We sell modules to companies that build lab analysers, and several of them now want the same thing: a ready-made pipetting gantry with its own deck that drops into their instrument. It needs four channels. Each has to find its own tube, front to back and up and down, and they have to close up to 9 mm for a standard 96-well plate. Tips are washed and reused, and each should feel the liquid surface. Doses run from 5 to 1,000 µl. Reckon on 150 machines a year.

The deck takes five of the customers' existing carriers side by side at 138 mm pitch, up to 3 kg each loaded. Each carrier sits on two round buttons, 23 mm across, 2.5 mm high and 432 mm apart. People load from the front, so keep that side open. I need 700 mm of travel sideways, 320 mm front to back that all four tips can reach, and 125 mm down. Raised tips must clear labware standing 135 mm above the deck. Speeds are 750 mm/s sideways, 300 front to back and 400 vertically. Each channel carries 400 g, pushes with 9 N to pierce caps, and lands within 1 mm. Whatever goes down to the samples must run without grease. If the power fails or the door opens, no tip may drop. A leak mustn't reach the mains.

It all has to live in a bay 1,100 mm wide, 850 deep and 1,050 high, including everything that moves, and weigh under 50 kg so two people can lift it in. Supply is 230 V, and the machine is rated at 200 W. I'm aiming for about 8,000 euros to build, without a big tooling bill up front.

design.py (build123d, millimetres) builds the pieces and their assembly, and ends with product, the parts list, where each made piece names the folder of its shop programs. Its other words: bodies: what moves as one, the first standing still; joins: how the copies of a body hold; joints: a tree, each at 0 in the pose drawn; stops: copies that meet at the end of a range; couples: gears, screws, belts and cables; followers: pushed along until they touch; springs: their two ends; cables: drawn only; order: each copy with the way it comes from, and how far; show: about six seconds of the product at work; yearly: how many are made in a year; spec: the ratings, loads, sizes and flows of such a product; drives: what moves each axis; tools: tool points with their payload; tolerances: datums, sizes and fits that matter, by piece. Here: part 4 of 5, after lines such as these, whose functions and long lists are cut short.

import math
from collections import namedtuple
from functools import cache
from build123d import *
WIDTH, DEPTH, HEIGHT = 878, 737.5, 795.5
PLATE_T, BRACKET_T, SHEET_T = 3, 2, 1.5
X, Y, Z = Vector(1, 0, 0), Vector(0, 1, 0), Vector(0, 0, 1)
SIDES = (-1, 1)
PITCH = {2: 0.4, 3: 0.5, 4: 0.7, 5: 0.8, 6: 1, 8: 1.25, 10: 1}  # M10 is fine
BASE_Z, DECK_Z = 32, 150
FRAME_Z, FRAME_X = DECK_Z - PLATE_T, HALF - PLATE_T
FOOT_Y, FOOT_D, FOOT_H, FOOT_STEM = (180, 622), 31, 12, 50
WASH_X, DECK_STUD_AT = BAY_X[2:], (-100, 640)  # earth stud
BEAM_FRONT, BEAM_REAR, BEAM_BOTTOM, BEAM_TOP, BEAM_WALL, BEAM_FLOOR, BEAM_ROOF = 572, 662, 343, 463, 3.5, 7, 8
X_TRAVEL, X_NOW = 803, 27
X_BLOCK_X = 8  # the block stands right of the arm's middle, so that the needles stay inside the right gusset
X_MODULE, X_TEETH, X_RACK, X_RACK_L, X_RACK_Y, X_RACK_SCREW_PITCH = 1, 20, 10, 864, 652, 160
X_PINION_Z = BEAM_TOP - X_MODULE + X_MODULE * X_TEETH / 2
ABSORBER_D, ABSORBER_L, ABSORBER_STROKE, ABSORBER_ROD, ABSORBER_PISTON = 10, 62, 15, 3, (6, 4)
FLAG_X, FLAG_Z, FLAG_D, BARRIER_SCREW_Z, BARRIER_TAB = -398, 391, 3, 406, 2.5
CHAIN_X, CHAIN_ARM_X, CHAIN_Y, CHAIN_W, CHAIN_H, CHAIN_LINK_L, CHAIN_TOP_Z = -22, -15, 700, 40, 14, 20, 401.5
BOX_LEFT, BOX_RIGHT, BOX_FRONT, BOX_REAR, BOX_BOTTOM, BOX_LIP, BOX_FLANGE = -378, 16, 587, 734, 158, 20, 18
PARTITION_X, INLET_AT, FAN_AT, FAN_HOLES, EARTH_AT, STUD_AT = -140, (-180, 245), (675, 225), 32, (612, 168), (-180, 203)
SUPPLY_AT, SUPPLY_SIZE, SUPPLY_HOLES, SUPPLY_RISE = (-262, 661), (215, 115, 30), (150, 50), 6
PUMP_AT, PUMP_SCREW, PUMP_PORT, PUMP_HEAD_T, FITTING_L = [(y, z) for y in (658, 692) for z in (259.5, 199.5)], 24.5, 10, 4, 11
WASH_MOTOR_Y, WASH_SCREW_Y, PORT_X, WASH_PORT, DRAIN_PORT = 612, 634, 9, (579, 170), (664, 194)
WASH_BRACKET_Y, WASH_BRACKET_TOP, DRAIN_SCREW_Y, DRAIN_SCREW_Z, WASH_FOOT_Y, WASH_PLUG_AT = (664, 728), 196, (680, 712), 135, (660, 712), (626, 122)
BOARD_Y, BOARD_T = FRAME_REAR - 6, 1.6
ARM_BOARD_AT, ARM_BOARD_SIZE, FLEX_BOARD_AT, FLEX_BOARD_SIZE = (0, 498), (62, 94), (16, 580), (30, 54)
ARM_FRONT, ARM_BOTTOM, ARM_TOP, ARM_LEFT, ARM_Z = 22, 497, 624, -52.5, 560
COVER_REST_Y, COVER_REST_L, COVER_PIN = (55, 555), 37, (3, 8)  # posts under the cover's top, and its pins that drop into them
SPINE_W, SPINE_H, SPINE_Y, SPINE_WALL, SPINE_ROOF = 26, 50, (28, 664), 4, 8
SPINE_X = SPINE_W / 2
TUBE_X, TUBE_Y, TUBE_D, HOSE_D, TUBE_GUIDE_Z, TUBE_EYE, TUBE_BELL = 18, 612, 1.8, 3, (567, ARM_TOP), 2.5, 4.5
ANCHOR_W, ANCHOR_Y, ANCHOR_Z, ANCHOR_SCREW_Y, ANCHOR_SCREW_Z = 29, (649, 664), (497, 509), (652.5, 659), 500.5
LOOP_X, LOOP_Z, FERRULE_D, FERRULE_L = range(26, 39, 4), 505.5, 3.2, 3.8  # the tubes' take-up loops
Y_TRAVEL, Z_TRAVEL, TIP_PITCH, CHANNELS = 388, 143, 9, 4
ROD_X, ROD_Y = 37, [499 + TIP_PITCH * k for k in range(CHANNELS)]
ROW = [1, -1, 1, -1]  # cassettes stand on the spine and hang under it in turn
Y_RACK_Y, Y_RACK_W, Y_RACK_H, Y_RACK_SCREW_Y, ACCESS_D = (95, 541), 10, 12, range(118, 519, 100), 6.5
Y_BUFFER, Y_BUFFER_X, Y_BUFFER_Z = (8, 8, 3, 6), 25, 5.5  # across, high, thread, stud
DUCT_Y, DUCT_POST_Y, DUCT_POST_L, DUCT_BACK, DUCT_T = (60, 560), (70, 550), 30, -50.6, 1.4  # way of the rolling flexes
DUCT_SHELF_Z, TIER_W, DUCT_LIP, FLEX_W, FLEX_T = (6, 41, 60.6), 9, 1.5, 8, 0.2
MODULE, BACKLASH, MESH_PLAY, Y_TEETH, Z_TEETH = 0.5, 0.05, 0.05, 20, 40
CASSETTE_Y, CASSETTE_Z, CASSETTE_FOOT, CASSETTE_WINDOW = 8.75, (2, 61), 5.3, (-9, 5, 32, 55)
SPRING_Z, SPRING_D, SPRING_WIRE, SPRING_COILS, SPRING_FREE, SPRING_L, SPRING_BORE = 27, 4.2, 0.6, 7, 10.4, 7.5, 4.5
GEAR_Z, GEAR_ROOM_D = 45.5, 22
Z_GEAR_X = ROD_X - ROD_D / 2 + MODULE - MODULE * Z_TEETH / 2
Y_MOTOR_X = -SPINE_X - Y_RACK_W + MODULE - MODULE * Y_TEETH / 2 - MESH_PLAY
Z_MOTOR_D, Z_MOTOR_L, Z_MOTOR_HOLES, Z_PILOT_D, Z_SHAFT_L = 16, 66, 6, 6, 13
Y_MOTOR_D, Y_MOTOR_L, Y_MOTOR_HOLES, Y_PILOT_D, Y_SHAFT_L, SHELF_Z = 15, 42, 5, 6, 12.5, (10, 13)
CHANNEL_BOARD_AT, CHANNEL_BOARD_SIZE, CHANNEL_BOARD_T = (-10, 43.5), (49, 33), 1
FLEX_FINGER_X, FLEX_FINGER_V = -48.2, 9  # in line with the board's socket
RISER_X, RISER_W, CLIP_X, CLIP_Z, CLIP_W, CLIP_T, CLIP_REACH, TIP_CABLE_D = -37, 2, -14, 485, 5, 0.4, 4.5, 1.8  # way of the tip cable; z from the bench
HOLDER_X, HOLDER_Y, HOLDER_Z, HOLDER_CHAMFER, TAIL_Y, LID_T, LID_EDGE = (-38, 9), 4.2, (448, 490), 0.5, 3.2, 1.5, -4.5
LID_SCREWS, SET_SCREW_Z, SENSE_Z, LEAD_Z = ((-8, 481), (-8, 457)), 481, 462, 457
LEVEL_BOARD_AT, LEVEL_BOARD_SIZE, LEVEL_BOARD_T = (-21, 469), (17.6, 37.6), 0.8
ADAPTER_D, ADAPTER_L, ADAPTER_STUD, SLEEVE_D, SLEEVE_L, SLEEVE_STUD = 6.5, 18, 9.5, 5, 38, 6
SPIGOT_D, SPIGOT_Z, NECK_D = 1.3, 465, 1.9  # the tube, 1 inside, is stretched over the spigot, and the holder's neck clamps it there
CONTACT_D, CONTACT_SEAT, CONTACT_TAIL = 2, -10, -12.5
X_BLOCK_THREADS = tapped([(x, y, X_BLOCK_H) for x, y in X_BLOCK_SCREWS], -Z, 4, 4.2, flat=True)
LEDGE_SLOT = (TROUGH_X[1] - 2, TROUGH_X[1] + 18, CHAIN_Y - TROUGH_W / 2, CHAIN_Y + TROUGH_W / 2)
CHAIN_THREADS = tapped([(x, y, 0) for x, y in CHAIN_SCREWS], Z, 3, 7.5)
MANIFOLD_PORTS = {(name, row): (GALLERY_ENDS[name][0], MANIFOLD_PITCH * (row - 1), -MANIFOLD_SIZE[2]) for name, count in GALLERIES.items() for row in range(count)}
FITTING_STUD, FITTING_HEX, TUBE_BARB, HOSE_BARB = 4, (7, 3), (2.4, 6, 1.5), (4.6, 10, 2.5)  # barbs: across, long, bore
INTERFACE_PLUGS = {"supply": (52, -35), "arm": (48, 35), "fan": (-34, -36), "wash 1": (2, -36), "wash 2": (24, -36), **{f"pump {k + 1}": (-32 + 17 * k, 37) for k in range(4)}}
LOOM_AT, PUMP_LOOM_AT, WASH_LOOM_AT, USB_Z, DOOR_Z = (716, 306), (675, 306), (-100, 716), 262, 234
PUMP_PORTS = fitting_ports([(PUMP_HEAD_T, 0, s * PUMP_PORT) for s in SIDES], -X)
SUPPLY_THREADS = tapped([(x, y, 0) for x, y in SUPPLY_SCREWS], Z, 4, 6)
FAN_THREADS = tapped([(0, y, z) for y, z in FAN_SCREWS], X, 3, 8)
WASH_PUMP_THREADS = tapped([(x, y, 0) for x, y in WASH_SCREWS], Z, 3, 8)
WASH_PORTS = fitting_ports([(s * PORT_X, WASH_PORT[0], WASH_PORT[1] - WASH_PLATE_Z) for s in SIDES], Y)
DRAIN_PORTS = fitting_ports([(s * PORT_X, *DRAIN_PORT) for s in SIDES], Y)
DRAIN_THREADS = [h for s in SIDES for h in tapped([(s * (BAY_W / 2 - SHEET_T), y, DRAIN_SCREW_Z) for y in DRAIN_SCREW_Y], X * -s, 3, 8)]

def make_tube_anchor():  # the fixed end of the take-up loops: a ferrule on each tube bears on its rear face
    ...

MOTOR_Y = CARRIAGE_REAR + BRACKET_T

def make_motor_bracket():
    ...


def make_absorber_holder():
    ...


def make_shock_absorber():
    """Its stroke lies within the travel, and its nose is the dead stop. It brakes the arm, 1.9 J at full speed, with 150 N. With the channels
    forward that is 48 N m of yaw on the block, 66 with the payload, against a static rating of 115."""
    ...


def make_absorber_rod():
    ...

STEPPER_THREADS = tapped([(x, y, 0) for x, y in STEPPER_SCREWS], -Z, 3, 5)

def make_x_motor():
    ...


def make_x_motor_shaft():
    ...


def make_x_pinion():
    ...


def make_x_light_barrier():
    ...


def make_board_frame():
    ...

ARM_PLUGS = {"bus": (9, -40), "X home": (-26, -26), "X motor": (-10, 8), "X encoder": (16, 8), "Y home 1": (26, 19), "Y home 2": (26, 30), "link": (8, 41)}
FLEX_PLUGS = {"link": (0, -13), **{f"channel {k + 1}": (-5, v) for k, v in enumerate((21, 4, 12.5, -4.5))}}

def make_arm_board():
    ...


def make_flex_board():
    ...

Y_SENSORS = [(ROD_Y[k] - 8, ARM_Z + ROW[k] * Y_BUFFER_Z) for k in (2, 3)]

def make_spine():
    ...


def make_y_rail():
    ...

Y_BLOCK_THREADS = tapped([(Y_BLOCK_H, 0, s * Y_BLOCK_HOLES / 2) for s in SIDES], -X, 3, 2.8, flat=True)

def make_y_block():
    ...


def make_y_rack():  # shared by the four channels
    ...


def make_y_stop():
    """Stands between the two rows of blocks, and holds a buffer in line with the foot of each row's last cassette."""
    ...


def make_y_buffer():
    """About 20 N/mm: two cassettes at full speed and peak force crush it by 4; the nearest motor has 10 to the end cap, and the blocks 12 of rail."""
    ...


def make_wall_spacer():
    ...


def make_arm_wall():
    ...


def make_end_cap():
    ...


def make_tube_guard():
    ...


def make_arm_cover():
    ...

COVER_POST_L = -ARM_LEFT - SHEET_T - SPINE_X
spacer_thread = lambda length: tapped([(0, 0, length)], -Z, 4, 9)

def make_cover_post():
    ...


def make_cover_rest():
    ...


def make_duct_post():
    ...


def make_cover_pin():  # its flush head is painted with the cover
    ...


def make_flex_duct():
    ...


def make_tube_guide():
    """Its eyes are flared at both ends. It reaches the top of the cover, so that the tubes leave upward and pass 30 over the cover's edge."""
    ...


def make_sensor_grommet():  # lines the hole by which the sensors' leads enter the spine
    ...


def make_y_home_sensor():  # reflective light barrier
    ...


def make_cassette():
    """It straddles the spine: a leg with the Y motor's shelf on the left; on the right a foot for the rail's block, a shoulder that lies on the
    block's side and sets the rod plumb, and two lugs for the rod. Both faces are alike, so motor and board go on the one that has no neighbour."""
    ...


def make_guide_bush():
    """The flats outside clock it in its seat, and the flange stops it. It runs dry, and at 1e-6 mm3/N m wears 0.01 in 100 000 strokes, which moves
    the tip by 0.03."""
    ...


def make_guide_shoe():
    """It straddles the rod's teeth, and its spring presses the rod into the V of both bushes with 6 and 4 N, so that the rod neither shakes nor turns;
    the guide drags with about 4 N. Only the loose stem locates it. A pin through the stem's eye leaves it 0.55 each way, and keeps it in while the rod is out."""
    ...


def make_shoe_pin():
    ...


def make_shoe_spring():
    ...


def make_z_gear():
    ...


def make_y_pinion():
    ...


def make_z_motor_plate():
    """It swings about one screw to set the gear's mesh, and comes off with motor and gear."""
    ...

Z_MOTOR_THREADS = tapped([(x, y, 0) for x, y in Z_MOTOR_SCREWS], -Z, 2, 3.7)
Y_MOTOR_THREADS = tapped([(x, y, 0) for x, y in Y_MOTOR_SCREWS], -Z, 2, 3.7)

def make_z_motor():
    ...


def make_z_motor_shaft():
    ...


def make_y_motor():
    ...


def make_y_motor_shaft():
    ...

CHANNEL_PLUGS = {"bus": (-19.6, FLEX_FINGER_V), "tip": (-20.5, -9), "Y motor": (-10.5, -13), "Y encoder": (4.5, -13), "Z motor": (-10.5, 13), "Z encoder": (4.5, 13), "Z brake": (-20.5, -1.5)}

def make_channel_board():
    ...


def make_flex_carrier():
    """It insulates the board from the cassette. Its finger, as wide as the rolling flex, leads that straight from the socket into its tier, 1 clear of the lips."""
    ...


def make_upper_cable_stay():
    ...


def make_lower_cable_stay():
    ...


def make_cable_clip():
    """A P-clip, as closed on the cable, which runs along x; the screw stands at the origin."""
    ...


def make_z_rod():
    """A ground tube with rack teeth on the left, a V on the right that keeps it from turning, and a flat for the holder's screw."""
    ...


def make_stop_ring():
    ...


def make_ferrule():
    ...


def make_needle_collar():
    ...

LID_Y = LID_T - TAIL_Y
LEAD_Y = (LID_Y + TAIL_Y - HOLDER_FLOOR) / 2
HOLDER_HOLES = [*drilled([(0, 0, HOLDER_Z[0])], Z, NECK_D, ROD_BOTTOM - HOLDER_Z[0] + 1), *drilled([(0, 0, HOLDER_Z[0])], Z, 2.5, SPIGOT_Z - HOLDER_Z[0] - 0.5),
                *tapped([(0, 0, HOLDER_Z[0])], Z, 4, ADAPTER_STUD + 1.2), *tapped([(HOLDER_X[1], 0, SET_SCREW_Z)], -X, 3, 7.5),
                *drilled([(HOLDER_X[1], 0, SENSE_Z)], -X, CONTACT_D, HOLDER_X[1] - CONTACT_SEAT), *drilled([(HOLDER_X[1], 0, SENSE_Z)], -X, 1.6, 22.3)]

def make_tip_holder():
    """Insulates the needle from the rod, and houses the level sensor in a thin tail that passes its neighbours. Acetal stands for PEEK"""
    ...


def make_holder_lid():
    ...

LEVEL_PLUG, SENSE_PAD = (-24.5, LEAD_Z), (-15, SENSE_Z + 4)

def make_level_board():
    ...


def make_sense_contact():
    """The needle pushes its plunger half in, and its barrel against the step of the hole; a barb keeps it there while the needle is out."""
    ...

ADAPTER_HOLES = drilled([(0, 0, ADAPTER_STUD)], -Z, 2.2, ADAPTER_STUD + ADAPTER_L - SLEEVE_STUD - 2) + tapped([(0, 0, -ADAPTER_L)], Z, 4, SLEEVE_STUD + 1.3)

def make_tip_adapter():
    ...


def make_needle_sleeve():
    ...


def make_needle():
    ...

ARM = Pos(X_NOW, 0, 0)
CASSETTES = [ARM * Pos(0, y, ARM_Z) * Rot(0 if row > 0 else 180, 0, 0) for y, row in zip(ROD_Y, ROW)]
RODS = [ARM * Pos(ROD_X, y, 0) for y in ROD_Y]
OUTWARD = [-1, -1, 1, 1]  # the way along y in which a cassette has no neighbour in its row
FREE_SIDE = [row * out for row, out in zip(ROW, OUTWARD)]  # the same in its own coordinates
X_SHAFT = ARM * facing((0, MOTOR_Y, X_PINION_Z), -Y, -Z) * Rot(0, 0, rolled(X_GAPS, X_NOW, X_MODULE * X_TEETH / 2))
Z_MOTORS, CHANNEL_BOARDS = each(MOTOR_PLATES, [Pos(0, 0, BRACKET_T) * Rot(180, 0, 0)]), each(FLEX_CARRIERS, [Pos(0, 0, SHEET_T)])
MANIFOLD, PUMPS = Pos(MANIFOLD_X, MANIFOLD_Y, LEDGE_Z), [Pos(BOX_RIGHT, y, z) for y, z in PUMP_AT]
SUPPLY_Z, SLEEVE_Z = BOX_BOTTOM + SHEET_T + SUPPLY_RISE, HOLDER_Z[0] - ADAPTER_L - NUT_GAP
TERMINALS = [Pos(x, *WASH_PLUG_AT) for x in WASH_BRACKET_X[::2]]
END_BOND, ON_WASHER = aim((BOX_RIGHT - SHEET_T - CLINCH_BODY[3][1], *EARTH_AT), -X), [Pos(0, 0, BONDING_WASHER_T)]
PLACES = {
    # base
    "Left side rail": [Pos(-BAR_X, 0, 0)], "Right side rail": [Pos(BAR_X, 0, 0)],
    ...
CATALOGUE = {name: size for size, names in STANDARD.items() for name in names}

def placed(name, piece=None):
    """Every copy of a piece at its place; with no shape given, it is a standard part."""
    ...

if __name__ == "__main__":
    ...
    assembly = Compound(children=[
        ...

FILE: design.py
        *placed("Motor bracket", make_motor_bracket()),  # Motor bracket
        *placed("Board frame", make_board_frame()),  # Board frame
        *placed("Carriage screw"),  # Carriage screw
        *placed("Tube anchor", make_tube_anchor()),  # Tube anchor
        *placed("Anchor screw"),  # Anchor screw
        *placed("Anchor ferrule", make_ferrule()),  # Anchor ferrule
        *placed("Dowel"),  # Dowel
        *placed("Motor bracket screw, thread lock"),  # Motor bracket screw, thread lock
        *placed("X motor", make_x_motor()),  # X motor
        *placed("X motor shaft", make_x_motor_shaft()),  # X motor shaft
        *placed("X pinion", make_x_pinion()),  # X pinion
        *placed("X pinion screw, thread lock"),  # X pinion screw, thread lock
        *placed("X motor screw, thread lock"),  # X motor screw, thread lock
        *placed("X light barrier", make_x_light_barrier()),  # X light barrier
        *placed("Barrier screw"),  # Barrier screw
        *placed("Barrier nut"),  # Barrier nut
        *placed("Absorber holder", make_absorber_holder()),  # Absorber holder
        *placed("Absorber holder screw"),  # Absorber holder screw
        *placed("Shock absorber", make_shock_absorber()),  # Shock absorber
        *placed("Absorber rod", make_absorber_rod()),  # Absorber rod
        *placed("Absorber nut"),  # Absorber nut
        *placed("Board frame nut"),  # Board frame nut
        *placed("Board frame screw"),  # Board frame screw
        *placed("Board standoff"),  # Board standoff
        *placed("Board screw"),  # Board screw
        *placed("Arm board", make_arm_board()),  # Arm board
        *placed("Flex board", make_flex_board()),  # Flex board
        *placed("Spine", make_spine()),  # Spine
        *placed("Spine screw"),  # Spine screw
        *placed("Y rail", make_y_rail()),  # Y rail
        *placed("Y rail screw, thread lock"),  # Y rail screw, thread lock
        *placed("Y rack", make_y_rack()),  # Y rack
        *placed("Y rack screw"),  # Y rack screw
        *placed("Y stop", make_y_stop()),  # Y stop
        *placed("Y stop screw"),  # Y stop screw
        *placed("Y buffer", make_y_buffer()),  # Y buffer
        *placed("Sensor grommet", make_sensor_grommet()),  # Sensor grommet
        *placed("Y home sensor", make_y_home_sensor()),  # Y home sensor
        *placed("Y sensor screw"),  # Y sensor screw
        *placed("Wall spacer", make_wall_spacer()),  # Wall spacer
        *placed("Arm wall", make_arm_wall()),  # Arm wall
        *placed("Wall screw"),  # Wall screw
        *placed("End cap", make_end_cap()),  # End cap
        *placed("Tube guard", make_tube_guard()),  # Tube guard
        *placed("Arm cover", make_arm_cover()),  # Arm cover
        *placed("Tube guide", make_tube_guide()),  # Tube guide
        *placed("Tube guide screw"),  # Tube guide screw
        *placed("Guide ferrule", make_ferrule()),  # Guide ferrule
        *placed("Cover post", make_cover_post()),  # Cover post
        *placed("Cover screw"),  # Cover screw
        *placed("Cover rest", make_cover_rest()),  # Cover rest
        *placed("Cover pin", make_cover_pin()),  # Cover pin
        *placed("Duct post", make_duct_post()),  # Duct post
        *placed("Flex duct", make_flex_duct()),  # Flex duct
        *placed("Duct screw"),  # Duct screw
        *placed("Y block", make_y_block()),  # Y block
        *placed("Cassette", make_cassette()),  # Cassette
        *placed("Cassette screw, thread lock"),  # Cassette screw, thread lock
        *placed("Guide bush", make_guide_bush()),  # Guide bush
        *placed("Guide shoe", make_guide_shoe()),  # Guide shoe
        *placed("Shoe spring", make_shoe_spring()),  # Shoe spring
        *placed("Shoe pin", make_shoe_pin()),  # Shoe pin
        *placed("Y motor", make_y_motor()),  # Y motor
        *placed("Y motor shaft", make_y_motor_shaft()),  # Y motor shaft
        *placed("Y motor screw, thread lock"),  # Y motor screw, thread lock
        *placed("Y pinion", make_y_pinion()),  # Y pinion
        *placed("Y pinion screw, thread lock"),  # Y pinion screw, thread lock
        *placed("Z motor plate", make_z_motor_plate()),  # Z motor plate
        *placed("Motor plate screw, thread lock"),  # Motor plate screw, thread lock
        *placed("Z motor", make_z_motor()),  # Z motor
        *placed("Z motor shaft", make_z_motor_shaft()),  # Z motor shaft
        *placed("Z motor screw, thread lock"),  # Z motor screw, thread lock
        *placed("Z gear", make_z_gear()),  # Z gear
        *placed("Z gear screw, thread lock"),  # Z gear screw, thread lock
        *placed("Flex carrier", make_flex_carrier()),  # Flex carrier
        *placed("Channel board", make_channel_board()),  # Channel board
        *placed("Channel screw"),  # Channel screw
        *placed("Cable clip", make_cable_clip()),  # Cable clip
        *placed("Clip screw"),  # Clip screw
        *placed("Upper cable stay", make_upper_cable_stay()),  # Upper cable stay
        *placed("Lower cable stay", make_lower_cable_stay()),  # Lower cable stay
        *placed("Z rod", make_z_rod()),  # Z rod
        *placed("Stop ring", make_stop_ring()),  # Stop ring
        *placed("Rod ferrule", make_ferrule()),  # Rod ferrule
        *placed("Cable ferrule", make_ferrule()),  # Cable ferrule
        *placed("Tip holder", make_tip_holder()),  # Tip holder
        *placed("Holder lid", make_holder_lid()),  # Holder lid
        *placed("Needle", make_needle()),  # Needle
        *placed("Sense contact", make_sense_contact()),  # Sense contact
        *placed("Level board", make_level_board()),  # Level board
        *placed("Lid screw"),  # Lid screw
        *placed("Holder screw"),  # Holder screw
        *placed("Tip adapter", make_tip_adapter()),  # Tip adapter
        *placed("Needle sleeve", make_needle_sleeve()),  # Needle sleeve
        *placed("Needle collar", make_needle_collar()),  # Needle collar
    ])


# ---------------------------------------------------------------- the product

PROFILE, PLATE, SHEET, STAINLESS, ACETAL = "aluminium 6063-T6", "aluminium 6061-T6", "aluminium 5052-H32", "stainless steel 304", "acetal (POM)"
BLACK, WHITE, ANODISED = "#26262a paint", "#e9e9ec paint", "#26262a anodised aluminium"
MADE = {
    (PROFILE, ANODISED): ("Left side rail", "Right side rail", "Cross member", "Deck bearer", "Left post", "Right post", "Beam"),
    (PROFILE, "aluminium"): ("Spine", "Flex duct"),
    (PLATE, ANODISED): ("Locator", "Hanger", "Arm wall", "X stop"),
    (PLATE, "aluminium"): ("X carriage", "Pedestal", "Cassette", "Wall spacer", "Absorber holder", "Y stop"),
    (SHEET, BLACK): ("Left side plate", "Right side plate", "Fascia", "Rear tray", "Chain tray", "Chain trough", "Cable bracket", "Housing shell", "Housing lid", "Housing front", "Housing left end", "Housing right end", "End cap", "Tube guard"),
    (SHEET, WHITE): ("Deck", "Arm cover"),
    (SHEET, "aluminium"): ("Partition", "Board frame"),
    (STAINLESS, "stainless steel"): ("Post plate", "Wash plate", "Wash bracket", "Motor bracket", "Z motor plate", "Shoe spring"),
    (STAINLESS, "blackened steel"): ("Z rod", "Upper cable stay", "Lower cable stay"),
    ("stainless steel 303", "stainless steel"): ("X rack", "Y rack", "Tip adapter", "Needle sleeve"),
    ("stainless steel 316", "#2f8f45 plastic"): ("Needle",),
    ("brass C360", "brass"): ("Z gear", "Y pinion"),
    ("phosphor bronze", "bronze"): ("X pinion",),
    (ACETAL, "#c9c9cb plastic"): ("Pump hood",),
    (ACETAL, "#2c2c30 plastic"): ("Tip holder", "Holder lid", "Tube guide", "Tube anchor", "Manifold", "Guide bush", "Guide shoe", "Flex carrier"),
    ("FR4", "green"): ("Interface board", "Arm board", "Flex board", "Channel board", "Level board"),
}
X_GUIDE, Y_GUIDE = "miniature profile rail MGW15H wide, size 15, with long preloaded block", "miniature profile rail SRS9XS, size 9, with short blocks"
X_MOTOR = "NEMA 17 stepper motor 24 V 1.7 A 0.45 N m with encoder"
Y_MOTOR_NAME = "geared DC motor 15 mm 24 V 3 W 15:1 with encoder and suppressor"
Z_MOTOR_NAME = "geared DC motor 16 mm 24 V 7 W 28:1 with encoder, suppressor and power-off brake 0.005 N m 24 V 1.2 W"
ABSORBER_NAME = "hydraulic shock absorber M10 x 1, stroke 15, 5 J, with return spring"
PISTON_PUMP = "piston pump 1000 microlitres with valve and stepper drive 24 V 8 W"


def threads(holes):
    return [{"male": False, "d": h.tap, "pitch": PITCH[h.tap], "from": list(h.at), "to": list(Vector(h.at) + Vector(h.along) * h.thread)} for h in holes]


def stud(d, start, end, pitch=None):
    return [{"male": True, "d": d, "pitch": pitch or PITCH[d], "from": [0, 0, start], "to": [0, 0, end]}]


def ports(holes):
    return [{"male": False, "d": h.d, "pitch": PORT_PITCH, "from": list(h.at), "to": list(Vector(h.at) + Vector(h.along) * h.depth)} for h in holes]


def bought(name, material, finish, grams, tapped_holes=None):
    return {"bought": name, "material": material, "finish": finish, "grams": grams, **({"threads": tapped_holes} if tapped_holes else {})}


PORT_PITCH = round(25.4 / 28, 3)
BOUGHT = {
    "Foot": bought("levelling foot 31 mm with M8 stem and rubber pad", "steel", "#77777a plastic", 45, stud(8, FOOT_H, FOOT_H + FOOT_STEM)),
    "X rail": bought(X_GUIDE, "stainless steel", "stainless steel", 2490), "X block": bought(X_GUIDE, "stainless steel", "stainless steel", 215, threads(X_BLOCK_THREADS)),
    "Y rail": bought(Y_GUIDE, "stainless steel", "stainless steel", 165), "Y block": bought(Y_GUIDE, "stainless steel", "stainless steel", 12, threads(Y_BLOCK_THREADS)),
    "Shock absorber": bought(ABSORBER_NAME, "steel", "nickel", 25, stud(ABSORBER_D, 0, -ABSORBER_L)), "Absorber rod": bought(ABSORBER_NAME, "steel", "chrome", 2),
    "Y buffer": bought("rubber buffer 8 x 8 with M3 x 6 stud", "rubber", "black rubber", 2, stud(Y_BUFFER[2], 0, -Y_BUFFER[3])),
    "Y home sensor": bought("reflective light barrier 3.3 V, home sensor with lead", "PC", "black plastic", 0.5),
    "X light barrier": bought("slotted light barrier 3.3 V, home sensor", "PC", "black plastic", 2),
    "Chain end": bought("energy chain mounting bracket 26 x 10 inside, with strain relief", "PA6", "black plastic", 7, threads(CHAIN_THREADS)),
    "Tube barb": bought("barbed tube fitting M5 with seal, for 2 mm bore", "PP", "#d8d8d8 plastic", 0.2, stud(5, 0, -FITTING_STUD)),
    "Hose barb": bought("barbed hose fitting M5 with seal, for 4 mm bore", "PP", "#d8d8d8 plastic", 0.3, stud(5, 0, -FITTING_STUD)),
    "Gallery plug": bought("screw plug M5 with seal", "PP", "#d8d8d8 plastic", 0.2, stud(5, 0, -FITTING_STUD)),
    "Earth washer": bought("toothed lock washer DIN 6798 A 4.3", "stainless steel", "stainless steel", 0.1),
    "Bonding washer": bought("toothed lock washer DIN 6798 A 3.2", "stainless steel", "stainless steel", 0.05),
    "Sensor grommet": bought("push-in cable grommet for a 6.5 mm hole", "rubber", "black rubber", 0.1),
    "Grommet": bought("cable grommet for a 14 mm hole", "rubber", "black rubber", 1),
    "Pump head": bought(PISTON_PUMP, "acrylic", "#d2d2d2 plastic", 45, ports(PUMP_PORTS)), "Pump drive": bought(PISTON_PUMP, "aluminium", "black plastic", 290),
    "Power supply": bought("enclosed power supply 100-240 V to 24 V 8.4 A 200 W, with terminal cover", "aluminium", "aluminium", 720, threads(SUPPLY_THREADS)),
    "Mains inlet": bought("mains inlet IEC 60320 C14 250 V 6 A with switch, fuse and filter", "PA6", "black plastic", 60),
    "Fan": bought("fan 40 x 10, 24 V 1.2 W", "PBT", "black plastic", 15, threads(FAN_THREADS)),
    "Wash pump": bought("diaphragm pump 24 V 6 W, wash supply", "PP", "#2c2c2c plastic", 190, threads(WASH_PUMP_THREADS) + ports(WASH_PORTS)),
    "Drain pump": bought("diaphragm pump 24 V 6 W, waste", "PP", "#2c2c2c plastic", 210, threads(DRAIN_THREADS) + ports(DRAIN_PORTS)),
    **{name: bought(f"flangeless tube fitting 1/4-28 for {tube:g} mm tube", "PP", finish, 1, stud(6.35, 0, -6, PORT_PITCH))
       for name, tube, finish in (("Tube fitting", HOSE_D, "#d9d3ae plastic"), ("Feed fitting", HOSE_D, "#d8d8d8 plastic"), ("Dose fitting", TUBE_D, "#d8d8d8 plastic"))},
    "Supply spacer": bought("round spacer 4.3 x 8 x 6", "aluminium", "aluminium", 0.6),
    "Wash terminal": bought("terminal block 4-way 24 V 6 A", "PA6", "#3f9a55 plastic", 10),
    "X motor": bought(X_MOTOR, "steel", "#202022 paint", 390, threads(STEPPER_THREADS)), "X motor shaft": bought(X_MOTOR, "steel", "steel", 9),
    "Y motor": bought(Y_MOTOR_NAME, "steel", "steel", 34, threads(Y_MOTOR_THREADS)), "Y motor shaft": bought(Y_MOTOR_NAME, "steel", "steel", 1),
    "Z motor": bought(Z_MOTOR_NAME, "steel", "steel", 74, threads(Z_MOTOR_THREADS)), "Z motor shaft": bought(Z_MOTOR_NAME, "steel", "steel", 1),
    **{name: bought(f"hexagon spacer M4 x {length:g}, male and female", "brass", "nickel", grams, stud(4, 0, -6) + threads(spacer_thread(length)))
       for name, length, grams in (("Cover post", COVER_POST_L, 11), ("Cover rest", COVER_REST_L, 12), ("Duct post", DUCT_POST_L, 10))},
    "Cover pin": bought("self-clinching pilot pin 3 x 8", "stainless steel", WHITE, 0.4),
    "Sense contact": bought("barbed spring contact pin 2 x 12, 0.8 N", "brass", "gold", 0.2),
    "Cable clip": bought("cable P-clip for 1.8 mm, 5 wide", "stainless steel", "blackened steel", 0.3),
    "Shoe pin": bought("spring pin ISO 8752 1.5 x 16", "stainless steel", "stainless steel", 0.15),
    "Stop ring": bought("crimp ring 6 x 6.6 x 3", "stainless steel", "stainless steel", 0.2),
    **{name: bought("swaged tube ferrule 1.8 x 3.2 x 3.8", "PP", "#d8d8d8 plastic", 0.02) for name in ("Anchor ferrule", "Guide ferrule", "Rod ferrule")},
    "Cable ferrule": bought("crimped strain-relief sleeve 1.8 x 3.2 x 3.8", "brass", "nickel", 0.2),
    "Needle collar": bought("crimp ring 2 x 3 x 3", "stainless steel", "stainless steel", 0.1),
}
PIECES = {name: {"folder": name.lower().replace(" ", "_"), "material": material, "finish": finish} for (material, finish), names in MADE.items() for name in names}
PIECES |= BOUGHT | {name: {"bought": size} for name, size in CATALOGUE.items()}
for name in ("Wash bracket nut", "Terminal nut", "Barrier nut"):  # they clinch into stainless sheet
    PIECES[name] |= {"material": "age-hardened stainless steel", "finish": "stainless steel"}
PIECES["Tip holder"]["threads"] = threads(HOLDER_HOLES[2:3])
PIECES["Tip adapter"]["threads"] = stud(4, ADAPTER_STUD, 1.4) + threads(ADAPTER_HOLES[1:])
PIECES["Needle sleeve"]["threads"] = stud(4, SLEEVE_STUD, 1.4)


def some(name, *numbers):
    return [f"{name}-{n}" for n in numbers]


def every(*names):
    return [copy for name in names for copy in some(name, *range(1, len(PLACES[name]) + 1))]


def share(k, parts, *names):
    """The k-th of so many equal shares of each piece's copies."""
    return [copy for name in names for size in [len(PLACES[name]) // parts] for copy in every(name)[k * size:(k + 1) * size]]


def channel(k, *names):
    return share(k, CHANNELS, *names)


def place_of(copy):
    name, number = copy.rsplit("-", 1)
    return PLACES[name][int(number) - 1]


def axis_of(copy):
    return [round(v, 4) + 0.0 for v in place_of(copy).z_axis.direction]


def spot(place, *point):
    return [round(v, 3) for v in (place * Pos(*point or (0, 0, 0))).position]


# Bodies and joints
NAMES = list(PLACES)
ON_ARM = NAMES[NAMES.index("X block"):NAMES.index("Y block")]
ON_CASSETTE, ON_ROD = NAMES[NAMES.index("Y block"):NAMES.index("Upper cable stay")], NAMES[NAMES.index("Z rod"):]
STAY_OF = [f"{'Upper' if row > 0 else 'Lower'} cable stay-{k // 2 + 1}" for k, row in enumerate(ROW)]
X_ROTOR = ("X motor shaft", "X pinion", "X pinion screw, thread lock")
ROTORS = {"Y rotor": ("Y motor shaft", "Y pinion", "Y pinion screw, thread lock"), "Z rotor": ("Z motor shaft", "Z gear", "Z gear screw, thread lock")}
X_RANGE = [s * X_TRAVEL / 2 - X_BLOCK_X - X_NOW for s in SIDES]
turns_per_mm = lambda module, teeth: 360 / (math.pi * module * teeth)

bodies = {"frame": [], "arm": every(*[n for n in ON_ARM if n not in (*X_ROTOR, "Absorber rod")]) + share(1, 2, "Chain end", "Chain screw"), "X rotor": every(*X_ROTOR)}
joints = [{"name": "X", "type": "slide", "on": "frame", "moves": "arm", "at": spot(place_of("X block-1")), "axis": list(X), "range": X_RANGE},
          {"name": "X rotor", "type": "hinge", "on": "arm", "moves": "X rotor", "at": spot(X_SHAFT), "axis": list(Y)}]
couples = [{"follows": "X rotor", "drive": "X", "ratio": turns_per_mm(X_MODULE, X_TEETH), "between": ["X pinion-1", "X rack-1"]}]
stops, followers = [], []
for name, end, absorber, rod, anvil in zip(("left absorber", "right absorber"), X_RANGE, every("Shock absorber"), every("Absorber rod"), every("X stop")):
    bodies[name] = [rod]
    joints.append({"name": name, "type": "slide", "on": "arm", "moves": name, "at": spot(place_of(rod)), "axis": axis_of(rod), "range": [-ABSORBER_STROKE, 0]})
    stops += [{"joint": "X", "at": end, "between": [absorber, anvil]}, *[{"joint": name, "at": at, "between": [rod, absorber]} for at in (-ABSORBER_STROKE, 0)]]
    followers.append({"joint": name, "between": [rod, anvil], "toward": 1})
# Z: 6 and 12 mN m at the motor, 28:1 at 80 % and a gear of 10 mm radius give 13.4 and 27 N; the guide takes 4 N of it. 400 mm/s is 10 700 rpm.
# The motor's brake holds 14 N at the rod, against 4.8 N of rod and payload.
drives = [{"joint": "X", "by": ["X motor-1", "X motor shaft-1"], "rated": 30, "peak": 45, "speed": 750}]
for k in range(CHANNELS):
    n = k + 1
    bodies[f"cassette {n}"] = channel(k, *[name for name in ON_CASSETTE if not any(name in rotor for rotor in ROTORS.values())]) + [STAY_OF[k]]
    bodies[f"rod {n}"] = channel(k, *ON_ROD)
    joints += [{"name": f"Y{n}", "type": "slide", "on": "arm", "moves": f"cassette {n}", "at": spot(place_of(f"Y block-{n}")), "axis": list(Y), "range": [-Y_TRAVEL, 0],
                **({"after": {f"Y{ahead}": -Y_TRAVEL for ahead in range(1, n)}} if k else {})},
               {"name": f"Z{n}", "type": "slide", "on": f"cassette {n}", "moves": f"rod {n}", "at": spot(RODS[k], 0, 0, ARM_Z), "axis": list(Z), "range": [-Z_TRAVEL, 0]}]
    for rotor, names in ROTORS.items():
        bodies[f"{rotor} {n}"] = channel(k, *names)
        joints.append({"name": f"{rotor} {n}", "type": "hinge", "on": f"cassette {n}", "moves": f"{rotor} {n}", "at": spot(place_of(f"{names[0]}-{n}")), "axis": list(Z if rotor == "Y rotor" else Y)})
    couples += [{"follows": f"Y rotor {n}", "drive": f"Y{n}", "ratio": -turns_per_mm(MODULE, Y_TEETH), "between": [f"Y pinion-{n}", "Y rack-1"]},
                {"follows": f"Z rotor {n}", "drive": f"Z{n}", "ratio": -turns_per_mm(MODULE, Z_TEETH), "between": channel(k, "Z gear", "Z rod")}]
    stops += [{"joint": f"Z{n}", "at": end, "between": pair} for end, *pair in zip((0, -Z_TRAVEL), channel(k, "Stop ring"), channel(k, "Guide bush")[::ROW[k]])]
    # A buffer ends each cassette's travel one way; the other way it meets its neighbours, which must move ahead of it.
    stops.append({"joint": f"Y{n}", "at": 0 if k >= 2 else -Y_TRAVEL, "between": channel(k, "Cassette", "Y buffer")})
    drives += [{"joint": f"Y{n}", "by": channel(k, "Y motor", "Y motor shaft"), "rated": 6, "peak": 12, "speed": 300},
               {"joint": f"Z{n}", "by": channel(k, "Z motor", "Z motor shaft"), "rated": 9, "peak": 18, "speed": 400, "brake": True}]

springs = [{"copy": copy, "from": [f"cassette {k + 1}", spot(place_of(copy))], "to": [f"cassette {k + 1}", spot(place_of(copy), 0, 0, SPRING_L)]} for k, copy in enumerate(every("Shoe spring"))]

WALL_NUTS = {"Housing left end-1": some("Flange nut", 1, 2, 7), "Housing right end-1": some("Flange nut", 3, 4, 8) + every("Pump nut"), "Partition-1": some("Flange nut", 5, 6)}
WALL_NUTS |= {"Housing shell-1": some("Shell nut", 1, 3, 5, 6), "Housing lid-1": some("Shell nut", 2, 4) + every("Housing nut")}
BRACKET_NUTS = {copy: share(k, 4, "Wash bracket nut") + ([] if k % 2 else share(k // 2, 2, "Terminal nut")) for k, copy in enumerate(every("Wash bracket"))}
PRESSED = {**WALL_NUTS, **BRACKET_NUTS, "Housing shell-1": WALL_NUTS["Housing shell-1"] + every("Interface standoff") + ["Earth stud-1"], "Deck-1": every("Bay nut") + ["Earth stud-2"],
           "Chain tray-1": some("Tray stud", 1, 2), "Chain trough-1": some("Tray stud", 3, 4), "Motor bracket-1": every("Barrier nut"), "Board frame-1": every("Board frame nut", "Board standoff"),
           "Beam-1": every("Home flag"), "Pedestal-1": every("Dowel"), "Spine-1": every("Sensor grommet"), "Arm cover-1": every("Cover pin")}
for k in range(CHANNELS):
    PRESSED[f"Cassette-{k + 1}"] = channel(k, "Guide bush", "Shoe pin")
    PRESSED[f"Tip holder-{k + 1}"] = channel(k, "Sense contact")
joins = [[copy, host, "press"] for host, copies in PRESSED.items() for copy in copies]
joins += [[ring, *channel(k, host), "crimp"] for k in range(CHANNELS) for name, host in (("Stop ring", "Z rod"), ("Needle collar", "Needle")) for ring in channel(k, name)]


# Order of assembly
def put(copies, way=None, travel=30, **more):
    return [{"put": [copies] if isinstance(copies, str) else copies, **({"from": list(way), "travel": travel} if way else {}), **more}]


def driven(copies, travel=25, sense=1, **more):
    """Each goes in along its own axis; those that point one way share a step."""
    ways = dict.fromkeys(tuple(axis_of(copy)) for copy in copies)
    return [step for way in ways for step in put([c for c in copies if tuple(axis_of(c)) == way], Vector(way) * sense, travel, **more)]


def group(name, steps, way, travel):
    return [{"group": name, "steps": steps}, *put("@" + name, way, travel)]


def rail_screws(name, blocks, along, reach):
    """The blocks are pushed aside for the screws that they cover."""
    covered = [c for c in every(name) if any(abs((place_of(c).position - place_of(b).position).dot(along)) < reach for b in blocks)]
    return driven([c for c in every(name) if c not in covered]) + driven(covered, aside={b: list(along * -100) for b in blocks})


def base_steps():
    steps = put("Left side rail-1") + put(every("Cross member", "Deck bearer"), X) + put("Right side rail-1", X) + driven(every("Frame screw"), 80)
    steps += put(every("Left post", "Right post"), Z) + driven(every("Post screw"), 135)
    steps += put("Rear tray-1", -Z) + put("Fascia-1", -Y, 60) + driven(every("Base screw"))
    for foot, nut in zip(every("Foot"), every("Foot nut")):
        steps += group(foot.lower(), put(foot) + put(nut, Z, 50), -Z, 40)
    for k in range(2):
        part = lambda *names: share(k, 2, *names)
        left, right = (group(copy.lower(), put(copy) + driven(BRACKET_NUTS[copy], 3), way, 30) for copy, way in zip(part("Wash bracket"), (-X, X)))
        steps += group(f"drain module {k + 1}", put(part("Drain pump")) + left + right + driven(part("Drain pump screw")) + put(part("Wash terminal"), -X)
                       + driven(part("Terminal screw")), Z, 130) + driven(part("Wash bracket screw"))
    deck = put("Deck-1") + driven(every("Bay nut"), 3) + driven(["Earth stud-2"], 12) + driven(["Earth washer-2"]) + driven(["Earth nut-2"])
    steps += group("deck", deck + driven(every("Locator")) + driven(every("Locator nut")), Z, 210) + driven(every("Deck screw"))
    for k in range(2):
        part = lambda *names: share(k, 2, *names)
        steps += group(f"wash module {k + 1}", put(part("Wash plate")) + put(part("Wash pump"), Z, 50) + put(part("Pump hood"), Z, 40) + driven(part("Wash pump screw")), Z, 55)
    return steps + driven(every("Wash plate screw", "Tube fitting"))


def housing_steps():
    wall = lambda copy: put(copy) + driven(WALL_NUTS[copy], 3)
    grommet, washers = lambda *numbers: driven(some("Grommet", *numbers), 10), every("Bonding washer")
    steps = wall("Housing shell-1") + grommet(4) + driven(every("Interface standoff") + ["Earth stud-1"], 12)
    steps += driven(["Earth washer-1"]) + driven(["Earth nut-1"])
    steps += put(every("Supply spacer"), Z) + put("Power supply-1", Z, 170) + driven(every("Supply screw")) + put("Mains inlet-1", Y, 35) + driven(every("Inlet screw"))
    steps += put("Interface board-1", -Y, 150) + driven(every("Interface screw"))
    steps += group("partition", wall("Partition-1") + grommet(2, 3), Z, 170)
    steps += group("left end", wall("Housing left end-1") + put("Fan-1", X) + driven(every("Fan screw")), -X, 25)
    bond = driven(every("Earth screw")) + driven(washers[:1]) + driven(every("Bonding nut"))
    steps += group("right end", wall("Housing right end-1") + grommet(1) + bond + put(every("Pump head", "Pump drive"), X, 135) + driven(every("Pump screw", "Feed fitting", "Dose fitting")), X, 135)
    steps += group("lid", wall("Housing lid-1"), Z, 30) + driven(washers[3:]) + driven(every("Rear screw"))
    return steps + put("Housing front-1", -Y) + driven(washers[1:3]) + driven(every("Front screw"))


def beam_steps():
    with_studs = lambda copy: put(copy) + driven(PRESSED[copy], 12)
    tray = with_studs("Chain tray-1") + group("trough", with_studs("Chain trough-1"), Z, 20) + put("Chain end-1", Z) + driven(share(0, 2, "Chain screw")) + put("Cable bracket-1", -Z) + driven(every("Tray nut"))
    steps = put("Beam-1") + put(every("X stop"), Y) + driven(every("Home flag", "X stop screw")) + put("X rack-1", Z) + driven(every("X rack screw"))
    steps += group("chain tray", tray, -Z, 30) + driven(every("Tray screw")) + put(every("Hanger"), -Z)
    steps += group("manifold", put("Manifold-1") + driven(every("Tube barb", "Hose barb", "Gallery plug"), 10), -Z, 30) + driven(every("Hanger screw", "Manifold screw"))
    return steps + group("housing", housing_steps(), -Z, 30) + driven(every("Housing screw"), 35)


def carriage_steps():
    drive = put("Motor bracket-1") + driven(every("Barrier nut"), 3) + put(every("X motor", "X motor shaft"), Y, 80) + driven(every("X motor screw, thread lock")) + put("X pinion-1", -Y) + driven(every("X pinion screw, thread lock"), 6)
    drive += put(["X light barrier-1", "Absorber holder-1"], Y) + driven(every("Barrier screw", "Absorber holder screw"))
    for k, side in enumerate(SIDES):
        drive += put(share(k, 2, "Shock absorber", "Absorber rod"), X * -side, 60) + put(share(k, 2, "Absorber nut"), X * -side, 30)
    boards = put("Board frame-1") + driven(every("Board frame nut"), 3) + driven(every("Board standoff"), 10) + put(every("Arm board", "Flex board"), -Y) + driven(every("Board screw"))
    boards += put("Chain end-2", -Y, 50) + driven(share(1, 2, "Chain screw"))
    steps = put("X carriage-1") + group("X drive", drive, Y, 30) + driven(every("Motor bracket screw, thread lock"), 12)
    return steps + group("boards", boards, Y, 60) + driven(every("Board frame screw"))


def pedestal_steps():
    return put("Pedestal-1") + put(some("Dowel", 1, 2), -Z) + put(some("Dowel", 3, 4), Z) + put("Tube anchor-1", X) + driven(every("Anchor screw"), 40)


def cassette_steps(k):
    part, out, up = (lambda *names: channel(k, *names)), Y * OUTWARD[k], Z * ROW[k]
    (near, far), (low, high) = part("Guide bush"), part("Stop ring")
    steps = put(part("Cassette")) + put(near, -up, 10) + put(far, up, 10) + put(part("Y motor", "Y motor shaft"), up, 15) + driven(part("Y motor screw, thread lock"))
    steps += put(part("Y pinion"), -up, 10) + driven(part("Y pinion screw, thread lock"), 5)
    steps += put(part("Shoe spring"), X, 25) + put(part("Guide shoe"), X, 20) + put(part("Shoe pin"), out, 20) + put(part("Z rod"), -Z, 300) + put(low, -Z, 95) + put(high, Z, 100)
    drive = put(part("Z motor plate")) + put(part("Z motor", "Z motor shaft"), out, 20) + driven(part("Z motor screw, thread lock"))
    drive += put(part("Z gear"), -out, 15) + driven(part("Z gear screw, thread lock"), 12)
    return steps + group(f"Z drive {k + 1}", drive, out, 20) + driven(part("Motor plate screw, thread lock"))


def channel_board_steps(k):
    part, out = (lambda *names: channel(k, *names)), Y * OUTWARD[k]
    stay = put(STAY_OF[k]) + put(part("Cable clip"), out, 10) + driven(part("Clip screw"))
    return group(f"stay {k + 1}", stay, out, 10) + put(part("Flex carrier"), out, 10) + put(part("Channel board"), out, 10) + driven(part("Channel screw"))


def tip_steps(k):
    part = lambda *names: channel(k, *names)
    steps = put(part("Tip holder")) + put(part("Sense contact"), X, 25) + put(part("Level board", "Cable ferrule"), -Y, 10) + put(part("Holder lid"), -Y, 10) + driven(part("Lid screw")) + put(part("Tip adapter"), -Z, 15)
    return steps + group(f"needle {k + 1}", put(part("Needle")) + put(part("Needle collar"), Z, 40), -Z, 45) + put(part("Needle sleeve"), -Z, 135)


def arm_steps():
    steps = put("Spine-1") + put("Y rack-1", -X) + driven(every("Y rack screw"), 35) + put(every("Y rail", "Y block"), X) + rail_screws("Y rail screw, thread lock", every("Y block"), Y, 15)
    for k in range(2):
        steps += group(f"Y stop {k + 1}", put(share(k, 2, "Y stop")) + driven(share(k, 2, "Y buffer")), X, 30) + driven(share(k, 2, "Y stop screw"))
    steps += driven(every("Sensor grommet"), 10) + driven(every("Y home sensor", "Cover post", "Cover rest", "Duct post")) + driven(every("Y sensor screw")) + put("Tube guide-1", X) + driven(every("Tube guide screw"))
    for k in (2, 1, 3, 0):  # the inner two first, while a driver can pass their rods
        steps += group(f"cassette {k + 1}", cassette_steps(k), Z * ROW[k], 160 if ROW[k] > 0 else 340) + driven(channel(k, "Cassette screw, thread lock"))
    steps += [step for k in (2, 1, 3, 0) for step in channel_board_steps(k)]
    for k in range(CHANNELS):
        steps += put(channel(k, "Rod ferrule"), -Z, 8) + group(f"tip {k + 1}", tip_steps(k), -Z, 25) + driven(channel(k, "Holder screw"), 8)
    steps += put("Flex duct-1", -X) + driven(every("Duct screw"))
    return steps + put(every("Wall spacer"), X) + put(every("End cap", "Tube guard"), X, 110) + put("Arm wall-1", X) + driven(every("Wall screw"), 70)


order = base_steps() + group("beam", beam_steps(), Y, 180) + driven(every("Beam screw"), 140)
order += put(every("X rail", "X block"), Z) + rail_screws("X rail screw", every("X block"), X, 35)
order += put(every("Post plate"), -Y) + put("Left side plate-1", -X) + put("Right side plate-1", X) + driven(every("Post plate screw", "Side screw"))
order += group("carriage", carriage_steps(), Z, 80) + driven(every("Carriage screw")) + group("pedestal", pedestal_steps(), Z, 15)
order += group("arm", arm_steps(), Z, 15) + driven(every("Spine screw"), 105) + group("cover", put("Arm cover-1") + driven(every("Cover pin"), 10), Z, 130) + driven(every("Cover screw"))
order += driven(every("Anchor ferrule", "Guide ferrule"), 8)


def on(body, place, *points):
    return [(body, (place * Pos(*point)).position) for point in points]


def fixed(*points):
    return on("frame", Location(), *points)


def station(body, point, way):
    return [body, [round(v, 2) for v in point], [round(v, 3) for v in way.normalized()]]


def laid(corners, radius):
    """Straight runs, with an arc at each corner."""
    points = [point for _, point in corners]
    ways = [(b - a).normalized() for a, b in zip(points, points[1:])]
    through = [station(*corners[0], ways[0])]
    for (body, point), before, after in zip(corners[1:], ways, ways[1:]):
        back = radius * math.tan(math.radians(before.get_angle(after)) / 2)
        for place, way in ((point - before * back, before), (point + after * back, after)):
            if (place - Vector(through[-1][1])).length > 0.1:
                through.append(station(body, place, way))
    return through + [station(*corners[-1], ways[-1])] * ((points[-1] - Vector(through[-1][1])).length > 0.1)


def hung(run, first, last):
    """A free curve through the points, which starts and ends the given ways."""
    points = [point for _, point in run]
    ways = [first, *[(b - a).normalized() + (c - b).normalized() for a, b, c in zip(points, points[1:], points[2:])], last]
    return [station(*stop, way) for stop, way in zip(run, ways)]


def wire(d, finish, corners):
    return {"d": d, "finish": finish, "through": laid(corners, BEND * d)}


def pair(corners, apart):
    """A red and a black lead, side by side."""
    return [wire(1.3, colour, [(body, point + apart * (0.8 * s)) for body, point in corners]) for colour, s in zip(("red plastic", "black plastic"), SIDES)]


def plug(body, board, at, *heights, k=0):
    """Points at those heights above a plug of a board."""
    return on(body, PLACES[board][k], *[(*at, height) for height in heights])


BEND, FEP, FLEX, SHEATH = 3.3, "#e6e8ea plastic", "#c4c4c8 plastic", "black rubber"
SLOT_X, CHAIN_LOW, CHAIN_HIGH, CHAIN_BEND_X = sum(LEDGE_SLOT[:2]) / 2, BEAM_BOTTOM + SHEET_T + CHAIN_H / 2, CHAIN_TOP_Z + CHAIN_H / 2, -225
TUBE_APEX, FLEX_TURN_Y = 930, 285
TIP_LOOP = [(-62, 422), (-98, 405), (-129, 433), (-110, 456), (-84, 472), (-66, 482)]  # (x, z) from the rod
WASH_SWEEPS = [[(186, 551, 171), (130, 575, 197), (79, 610, 248)], [(268, 548, 175), (206, 558, 191), (133, 590, 220), (72, 624, 273)],
               [(192, 638, 193), (154, 634, 203), (105, 640, 233), (58, 644, 284)], [(268, 638, 194), (190, 624, 194), (124, 628, 219), (68, 636, 274)]]
barb = lambda name, row: (MANIFOLD * Pos(*MANIFOLD_PORTS[name, row])).position - Z * (FITTING_HEX[1] + TUBE_BARB[1])

def in_chain(y):
    """Through the energy chain, from its fixed end round the bend to the end on the arm."""
    middle = (CHAIN_LOW + CHAIN_HIGH) / 2
    return [station("frame", (CHAIN_X - CHAIN_LINK_L / 2, y, CHAIN_LOW), -X), station("frame", (CHAIN_BEND_X, y, CHAIN_LOW), -X),
            station("frame", (CHAIN_BEND_X + CHAIN_LOW - middle, y, middle), Z), station("frame", (CHAIN_BEND_X, y, CHAIN_HIGH), X),
            station("arm", (X_NOW + CHAIN_ARM_X - CHAIN_LINK_L / 2, y, CHAIN_HIGH), X)]


def tubes():
    found = []
    for k, (y, z) in enumerate(PUMP_AT):
        lane, guide, port_x, aside = CHAIN_Y - 9 + 3 * k, TUBE_Y + TIP_PITCH * k, BOX_RIGHT + PUMP_HEAD_T + FITTING_L, 3 * (k % 2)
        feed, middle = barb(f"feed {k % 2 + 1}", k // 2 + 1), (guide + ROD_Y[k]) / 2
        found.append(wire(HOSE_D, FEP, fixed((port_x, y, z - PUMP_PORT), (feed.X, y, z - PUMP_PORT), (feed.X, y, 275), feed - Z * 12, feed)))
        rise = laid(fixed((port_x, y, z + PUMP_PORT), (port_x + 8 + aside, y, z + PUMP_PORT), (port_x + 8 + aside, lane, 298), (SLOT_X, lane, 325), (SLOT_X, lane, CHAIN_LOW), (CHAIN_X + 20, lane, CHAIN_LOW)), 7)
        # Between anchor and guide the tube lies in one free loop, 400 long. At the front end of Y the arch draws 105 from it, with 0.09 N and no bend
        # under R 29
        x, (rear, bottom) = LOOP_X[k], ((709 + 6 * k, 563), (662 + 8 * k, 515 + k))
        climb = laid(on("arm", ARM, (CHAIN_ARM_X + 12, lane, CHAIN_HIGH), (27, lane, CHAIN_HIGH), (27, lane, LOOP_Z - 21)), 20)
        loop = [((x, ANCHOR_Y[1] + FERRULE_L, LOOP_Z), -Y), ((x, ANCHOR_Y[0], LOOP_Z), -Y), ((x, 600 + k, 556), Z), ((x, 655 + 4 * k, 613), Y), ((x, *rear), -Z), ((x / 2 + 8, *bottom), -Y),
                *[((TUBE_X, guide, z), Z) for z in (*TUBE_GUIDE_Z, TUBE_GUIDE_Z[1] + FERRULE_L)]]
        climb += [station(*on("arm", ARM, point)[0], way) for point, way in loop]
        arch = hung(on("arm", ARM, (21, guide, 700), (25, guide - 12, 860), (27, guide - 27, 910)) + on(f"rod {k + 1}", ARM, (30, middle - 6, TUBE_APEX),
                    (ROD_X - 2, ROD_Y[k] + 17, 898), (ROD_X, ROD_Y[k] + 4, 848), (ROD_X, ROD_Y[k], HEIGHT), (ROD_X, ROD_Y[k], SPIGOT_Z)), Z, -Z)
        arch[-2][2] = list(-Z)
        found.append({"d": TUBE_D, "finish": FEP, "through": rise + in_chain(lane) + climb + arch})
    ends = [end for m in range(2) for end in (barb("supply", m), barb(f"feed {m + 1}", 0))] + [barb(name, m) for m in range(2) for name in ("station", "waste")]
    for k, (fitting, end) in enumerate(zip(PLACES["Tube fitting"], ends)):
        sweep = [(x + 6 * (k % 2), y - 4 * (k % 2), z + 2 * (k % 2)) for x, y, z in WASH_SWEEPS[k // 2]]
        found.append({"d": HOSE_D, "finish": FEP, "through": hung(fixed(fitting.position - Y * FITTING_L, *sweep, end), -Y, Z)})
    return found


def housing_cables():
    board = lambda name, *heights: plug("frame", "Interface board", INTERFACE_PLUGS[name], *heights)
    terminal = lambda k, rise: (SUPPLY_AT[0] + SUPPLY_SIZE[0] / 2 - 8, SUPPLY_AT[1] + 9.5 * k, SUPPLY_Z + 15 + rise)
    (x, z), stud_y, (loom_y, loom_z), lug_x = INLET_AT, BOX_REAR - 6, LOOM_AT, END_BOND.position.X - 1.5
    found = [wire(2, colour, fixed((x + dx, BOX_REAR - 28, z - 8), (x + dx, terminal(k, 0)[1], z - 8), terminal(k, 20), terminal(k, 0)))
             for colour, dx, k in (("brown plastic", -7, 2), ("blue plastic", 7, 3))]
    earth, drop = "#9fbf2a plastic", WASH_LOOM_AT[0] - 3.3
    found += [wire(2, earth, fixed((x, BOX_REAR - 28, z - 17), (x, BOX_REAR - 37, z - 17), (x, BOX_REAR - 37, STUD_AT[1] + 8), (x, stud_y, STUD_AT[1] + 4))),
              wire(2, earth, fixed((x + 4, stud_y, STUD_AT[1]), terminal(4, 22), terminal(4, 0))),
              wire(2, "black plastic", fixed(terminal(-1, 0), terminal(-1, 19), (x - 16, terminal(0, 0)[1], STUD_AT[1]), (x - 16, stud_y - 14, STUD_AT[1]), (x - 4, stud_y, STUD_AT[1]))),
              wire(2, earth, fixed((x + 4, stud_y, STUD_AT[1] + 2), (PARTITION_X - 14, 690, 225), (PARTITION_X - 14, PUMP_LOOM_AT[0], loom_z - 3.8), (PARTITION_X + 30, PUMP_LOOM_AT[0], loom_z - 3.8),
                                   (-40, EARTH_AT[0], 260), (lug_x - 20, EARTH_AT[0], EARTH_AT[1] + 12), (lug_x, EARTH_AT[0], EARTH_AT[1] + 3))),
              wire(2, earth, fixed((lug_x, EARTH_AT[0] + 3, EARTH_AT[1]), (drop, 680, 174), (drop, WASH_LOOM_AT[1], 174), (drop, WASH_LOOM_AT[1], 135), (drop, 665, 135),
                                   (DECK_STUD_AT[0], DECK_STUD_AT[1] + 4, FRAME_Z - 2)))]
    for colour, k, side in (("red plastic", -3, -2), ("black plastic", -2, 2)):
        found.append(wire(2.5, colour, fixed(terminal(k, 0), terminal(k, 28 + side)) + [(body, point + X * side) for body, point in board("supply", 40, 9)]))
    found += pair(board("fan", 8, 22) + fixed((BOX_LEFT + 20, FAN_AT[0] + 10, FAN_AT[1] - 18), (BOX_LEFT + SHEET_T + 10, FAN_AT[0] + 10, FAN_AT[1] - 18)), Z)
    for k, (y, z) in enumerate(PUMP_AT):
        lane, socket = (PUMP_LOOM_AT[0] + (1.6 if k > 1 else -1.6), loom_z + (-0.8 if k % 2 else 2.4)), BOX_RIGHT - 124
        way = [(socket - 17, y, z + 30), (socket - 17, *lane)] if k % 2 else [(socket - 12, *lane)]
        found.append(wire(2.8, SHEATH, fixed((socket, y, z + 17), (socket, y, z + 30), *way, (PARTITION_X - 25, *lane)) + board(f"pump {k + 1}", 42 + 3 * k, 8)))
    for k, place in enumerate(TERMINALS):
        y, z, x, low, pump, tray = loom_y + (-1.7 if k else 1.7), loom_z - 3, place.position.X - 4, place.position.Z - 14, WASH_X[k], BASE_Z + 3
        found.append(wire(3, SHEATH, board(f"wash {k + 1}", 8, 26) + fixed((-215, 696, z - 10), (-190, y, z), (WASH_LOOM_AT[0], y, z), (WASH_LOOM_AT[0], y, tray), (140, 636 - 4 * k, tray), (x, 636 - 4 * k, tray), (x, 631, low))))
        found += pair(fixed((x, 636, low), (x, 636, 95), (pump, 636, 95), (pump, 636, 112), (pump, WASH_MOTOR_Y + 13.5, 112)), X + Z)
        found += pair(fixed((x, 640, low), (x, 640, 90), (pump, 640, 90), (pump, sum(WASH_BRACKET_Y) / 2 - 13.5, 90)), X + Z)
    y = CHAIN_Y + 9
    rise = laid(board("arm", 9, 34) + fixed((-200, loom_y, loom_z + 2), (SLOT_X, loom_y, loom_z + 2), (SLOT_X, y, CHAIN_LOW), (CHAIN_X + 20, y, CHAIN_LOW)), 16)
    u, v = ARM_PLUGS["bus"]
    climb = laid(on("arm", ARM, (CHAIN_ARM_X + 8, y, CHAIN_HIGH), (u, y, CHAIN_HIGH), (u, BOARD_Y - 5, ARM_BOARD_AT[1] + v - 6)), 15)
    found.append({"d": 4.5, "finish": SHEATH, "through": rise + in_chain(y) + climb})
    return found + [{"d": 9, "finish": "black plastic", "through": in_chain(CHAIN_Y + s * (CHAIN_W / 2 - 4))} for s in SIDES]


def arm_cables():
    board = lambda name, *heights: plug("arm", "Arm board", ARM_PLUGS[name], *heights)
    found = [wire(2.5, FLEX, on("arm", ARM, (0, MOTOR_Y + 36, X_PINION_Z + 26), (0, MOTOR_Y + 36, X_PINION_Z + 36)) + board("X motor", 20, 8)),
             wire(2, FLEX, on("arm", ARM, (4, MOTOR_Y + 46, X_PINION_Z + 14.5), (6, MOTOR_Y + 46, X_PINION_Z + 24)) + board("X encoder", 18, 7)),
             wire(1.5, SHEATH, on("arm", ARM, (X_BLOCK_X + 3.5, MOTOR_Y + 8, FLAG_Z + 5), (31.5, MOTOR_Y + 8, FLAG_Z + 5), (31.5, 686, FLAG_Z + 12), (31.5, 686, 430), (0, 686, 430), (-25, 705, 440)) + board("X home", 20, 7)),
             wire(3, FLEX, board("link", 8, 20) + plug("arm", "Flex board", FLEX_PLUGS["link"], 20, 8))]
    for k, (y, z) in enumerate(Y_SENSORS):
        hole, lane = Y_RACK_SCREW_Y[-1], ARM_Z + (z - ARM_Z) / 10
        found.append(wire(0.8, SHEATH, on("arm", ARM, (SPINE_X + 4.5, y + 6, z), (SPINE_X + 9, y + 6, z), (SPINE_X + 9, hole, lane), (5, hole, lane), (5, SPINE_Y[1] + 10, lane)) + board(f"Y home {k + 1}", 16, 7)))
    return found


def channel_cables(k):
    body, rod, cassette, s, row = f"cassette {k + 1}", f"rod {k + 1}", CASSETTES[k], FREE_SIDE[k], ROW[k]
    board = lambda name, *heights: plug(body, "Channel board", CHANNEL_PLUGS[name], *heights, k=k)
    # The rolling flex is bonded to the floor of its tier behind the loop. From the roof it turns down onto the carrier's finger, is folded
    # at 45 degrees and bonded there, and runs straight into its socket.
    floor, roof = DUCT_SHELF_Z[s < 0] + DUCT_T + FLEX_T, DUCT_SHELF_Z[1 + (s < 0)] - FLEX_T
    x, radius, at = DUCT_BACK + DUCT_T + TIER_W / 2, (roof - floor) / 2, lambda z: ARM_Z + row * z
    lying = plug("arm", "Flex board", FLEX_PLUGS[f"channel {k + 1}"], 5, 30) + on("arm", ARM, (-24, 668, at(floor + 5)), (x, 615, at(floor + 5)), (x, DUCT_Y[1], at(floor + 5)), (x, DUCT_Y[1] - 20, at(floor)), (x, FLEX_TURN_Y, at(floor)))
    turn = [station("arm", (X_NOW + x, FLEX_TURN_Y - radius, at(floor + radius)), Z * row)]
    stay = CASSETTE_Y + BRACKET_T
    face, finger, top = stay + SHEET_T + FLEX_T, CHANNEL_BOARD_AT[1] - s * FLEX_FINGER_V, stay + SHEET_T + CHANNEL_BOARD_T
    mouth = CHANNEL_BOARD_AT[0] + CHANNEL_PLUGS["bus"][0] - 3.5
    rolling = on("arm", ARM, (x, FLEX_TURN_Y, at(roof))) + on(body, cassette, (x, s * face, roof), (x, s * face, finger), (x + FLEX_W / 2, s * face, finger), (mouth - 3, s * (top + 1), finger), (mouth, s * (top + 1), finger))
    found = [{"d": FLEX_T, "finish": FLEX, "through": laid(lying, 5) + turn + laid(rolling, 2.5)}]
    for name, apart in zip(("motor", "encoder"), SIDES):
        lead = Y_MOTOR_X + 2 * apart
        found.append(wire(0.6, FLEX, on(body, cassette, (lead, 0, SHELF_Z[1] + Y_MOTOR_L), *[(lead, y, CASSETTE_Z[1]) for y in (0, s * (top + 10))]) + board(f"Y {name}", 11, 2.5)))
    for name, apart in (("motor", -1), ("encoder", 1), ("brake", 0)):
        u, v, end = Z_GEAR_X - CHANNEL_BOARD_AT[0] + apart, s * (CHANNEL_BOARD_AT[1] - GEAR_Z) + Z_MOTOR_D / 2, Z_MOTOR_L - 5 - BRACKET_T
        found.append(wire(0.6, FLEX, on(body, CHANNEL_BOARDS[k], (u, v, end), (u, v + 3, end), (u, v + 3, 8 + apart)) + board(f"Z {name}", 8 + apart, 2.5)))
    # The tip cable is round. Its loop hangs between the sleeve in the holder and the clip on the stay; from there it is laced to the stay.
    beside = lambda x, off, z: (x, ROD_Y[k] + OUTWARD[k] * off, z)
    clipped, laced, lifted, back = stay + CLIP_T + TIP_CABLE_D / 2, stay + TIP_CABLE_D / 2, top + 2.5, ARM_BOTTOM - 1
    sweep = [beside(ROD_X + x, clipped * (n + 1) / len(TIP_LOOP), z) for n, (x, z) in enumerate(TIP_LOOP)]
    loop = hung(on(rod, RODS[k], (LEVEL_PLUG[0] - 2, LEAD_Y, LEAD_Z), (HOLDER_X[0], LEAD_Y, LEAD_Z)) + on(rod, ARM, sweep[0]) + on(body, ARM, *sweep[1:], beside(CLIP_X - CLIP_W / 2, clipped, CLIP_Z)), -X, X)
    loop[1][2] = list(-X)
    end = plug(body, "Channel board", (CHANNEL_PLUGS["tip"][0] - 0.5, CHANNEL_PLUGS["tip"][1]), 2.5, k=k)
    riser = [(RISER_X, laced, back), (RISER_X, laced, ARM_Z + 10), (RISER_X, lifted, ARM_Z + 22)] if row > 0 else [(RISER_X, lifted, back)]
    way = [(CLIP_X - CLIP_W / 2, clipped, CLIP_Z), (CLIP_X + 9, clipped, CLIP_Z), (CLIP_X + 9, clipped, back), *riser, (RISER_X, lifted, end[0][1].Z)]
    found.append({"d": TIP_CABLE_D, "finish": FLEX, "through": loop[:-1] + laid(on(body, ARM, *[beside(*point) for point in way]) + end, 3 * TIP_CABLE_D)})
    return found + [wire(0.6, FLEX, on(rod, RODS[k], (CONTACT_TAIL, 0, SENSE_Z), (SENSE_PAD[0], 0, SENSE_Z), (SENSE_PAD[0], LID_Y + LEVEL_BOARD_T + 0.4, SENSE_PAD[1])))]
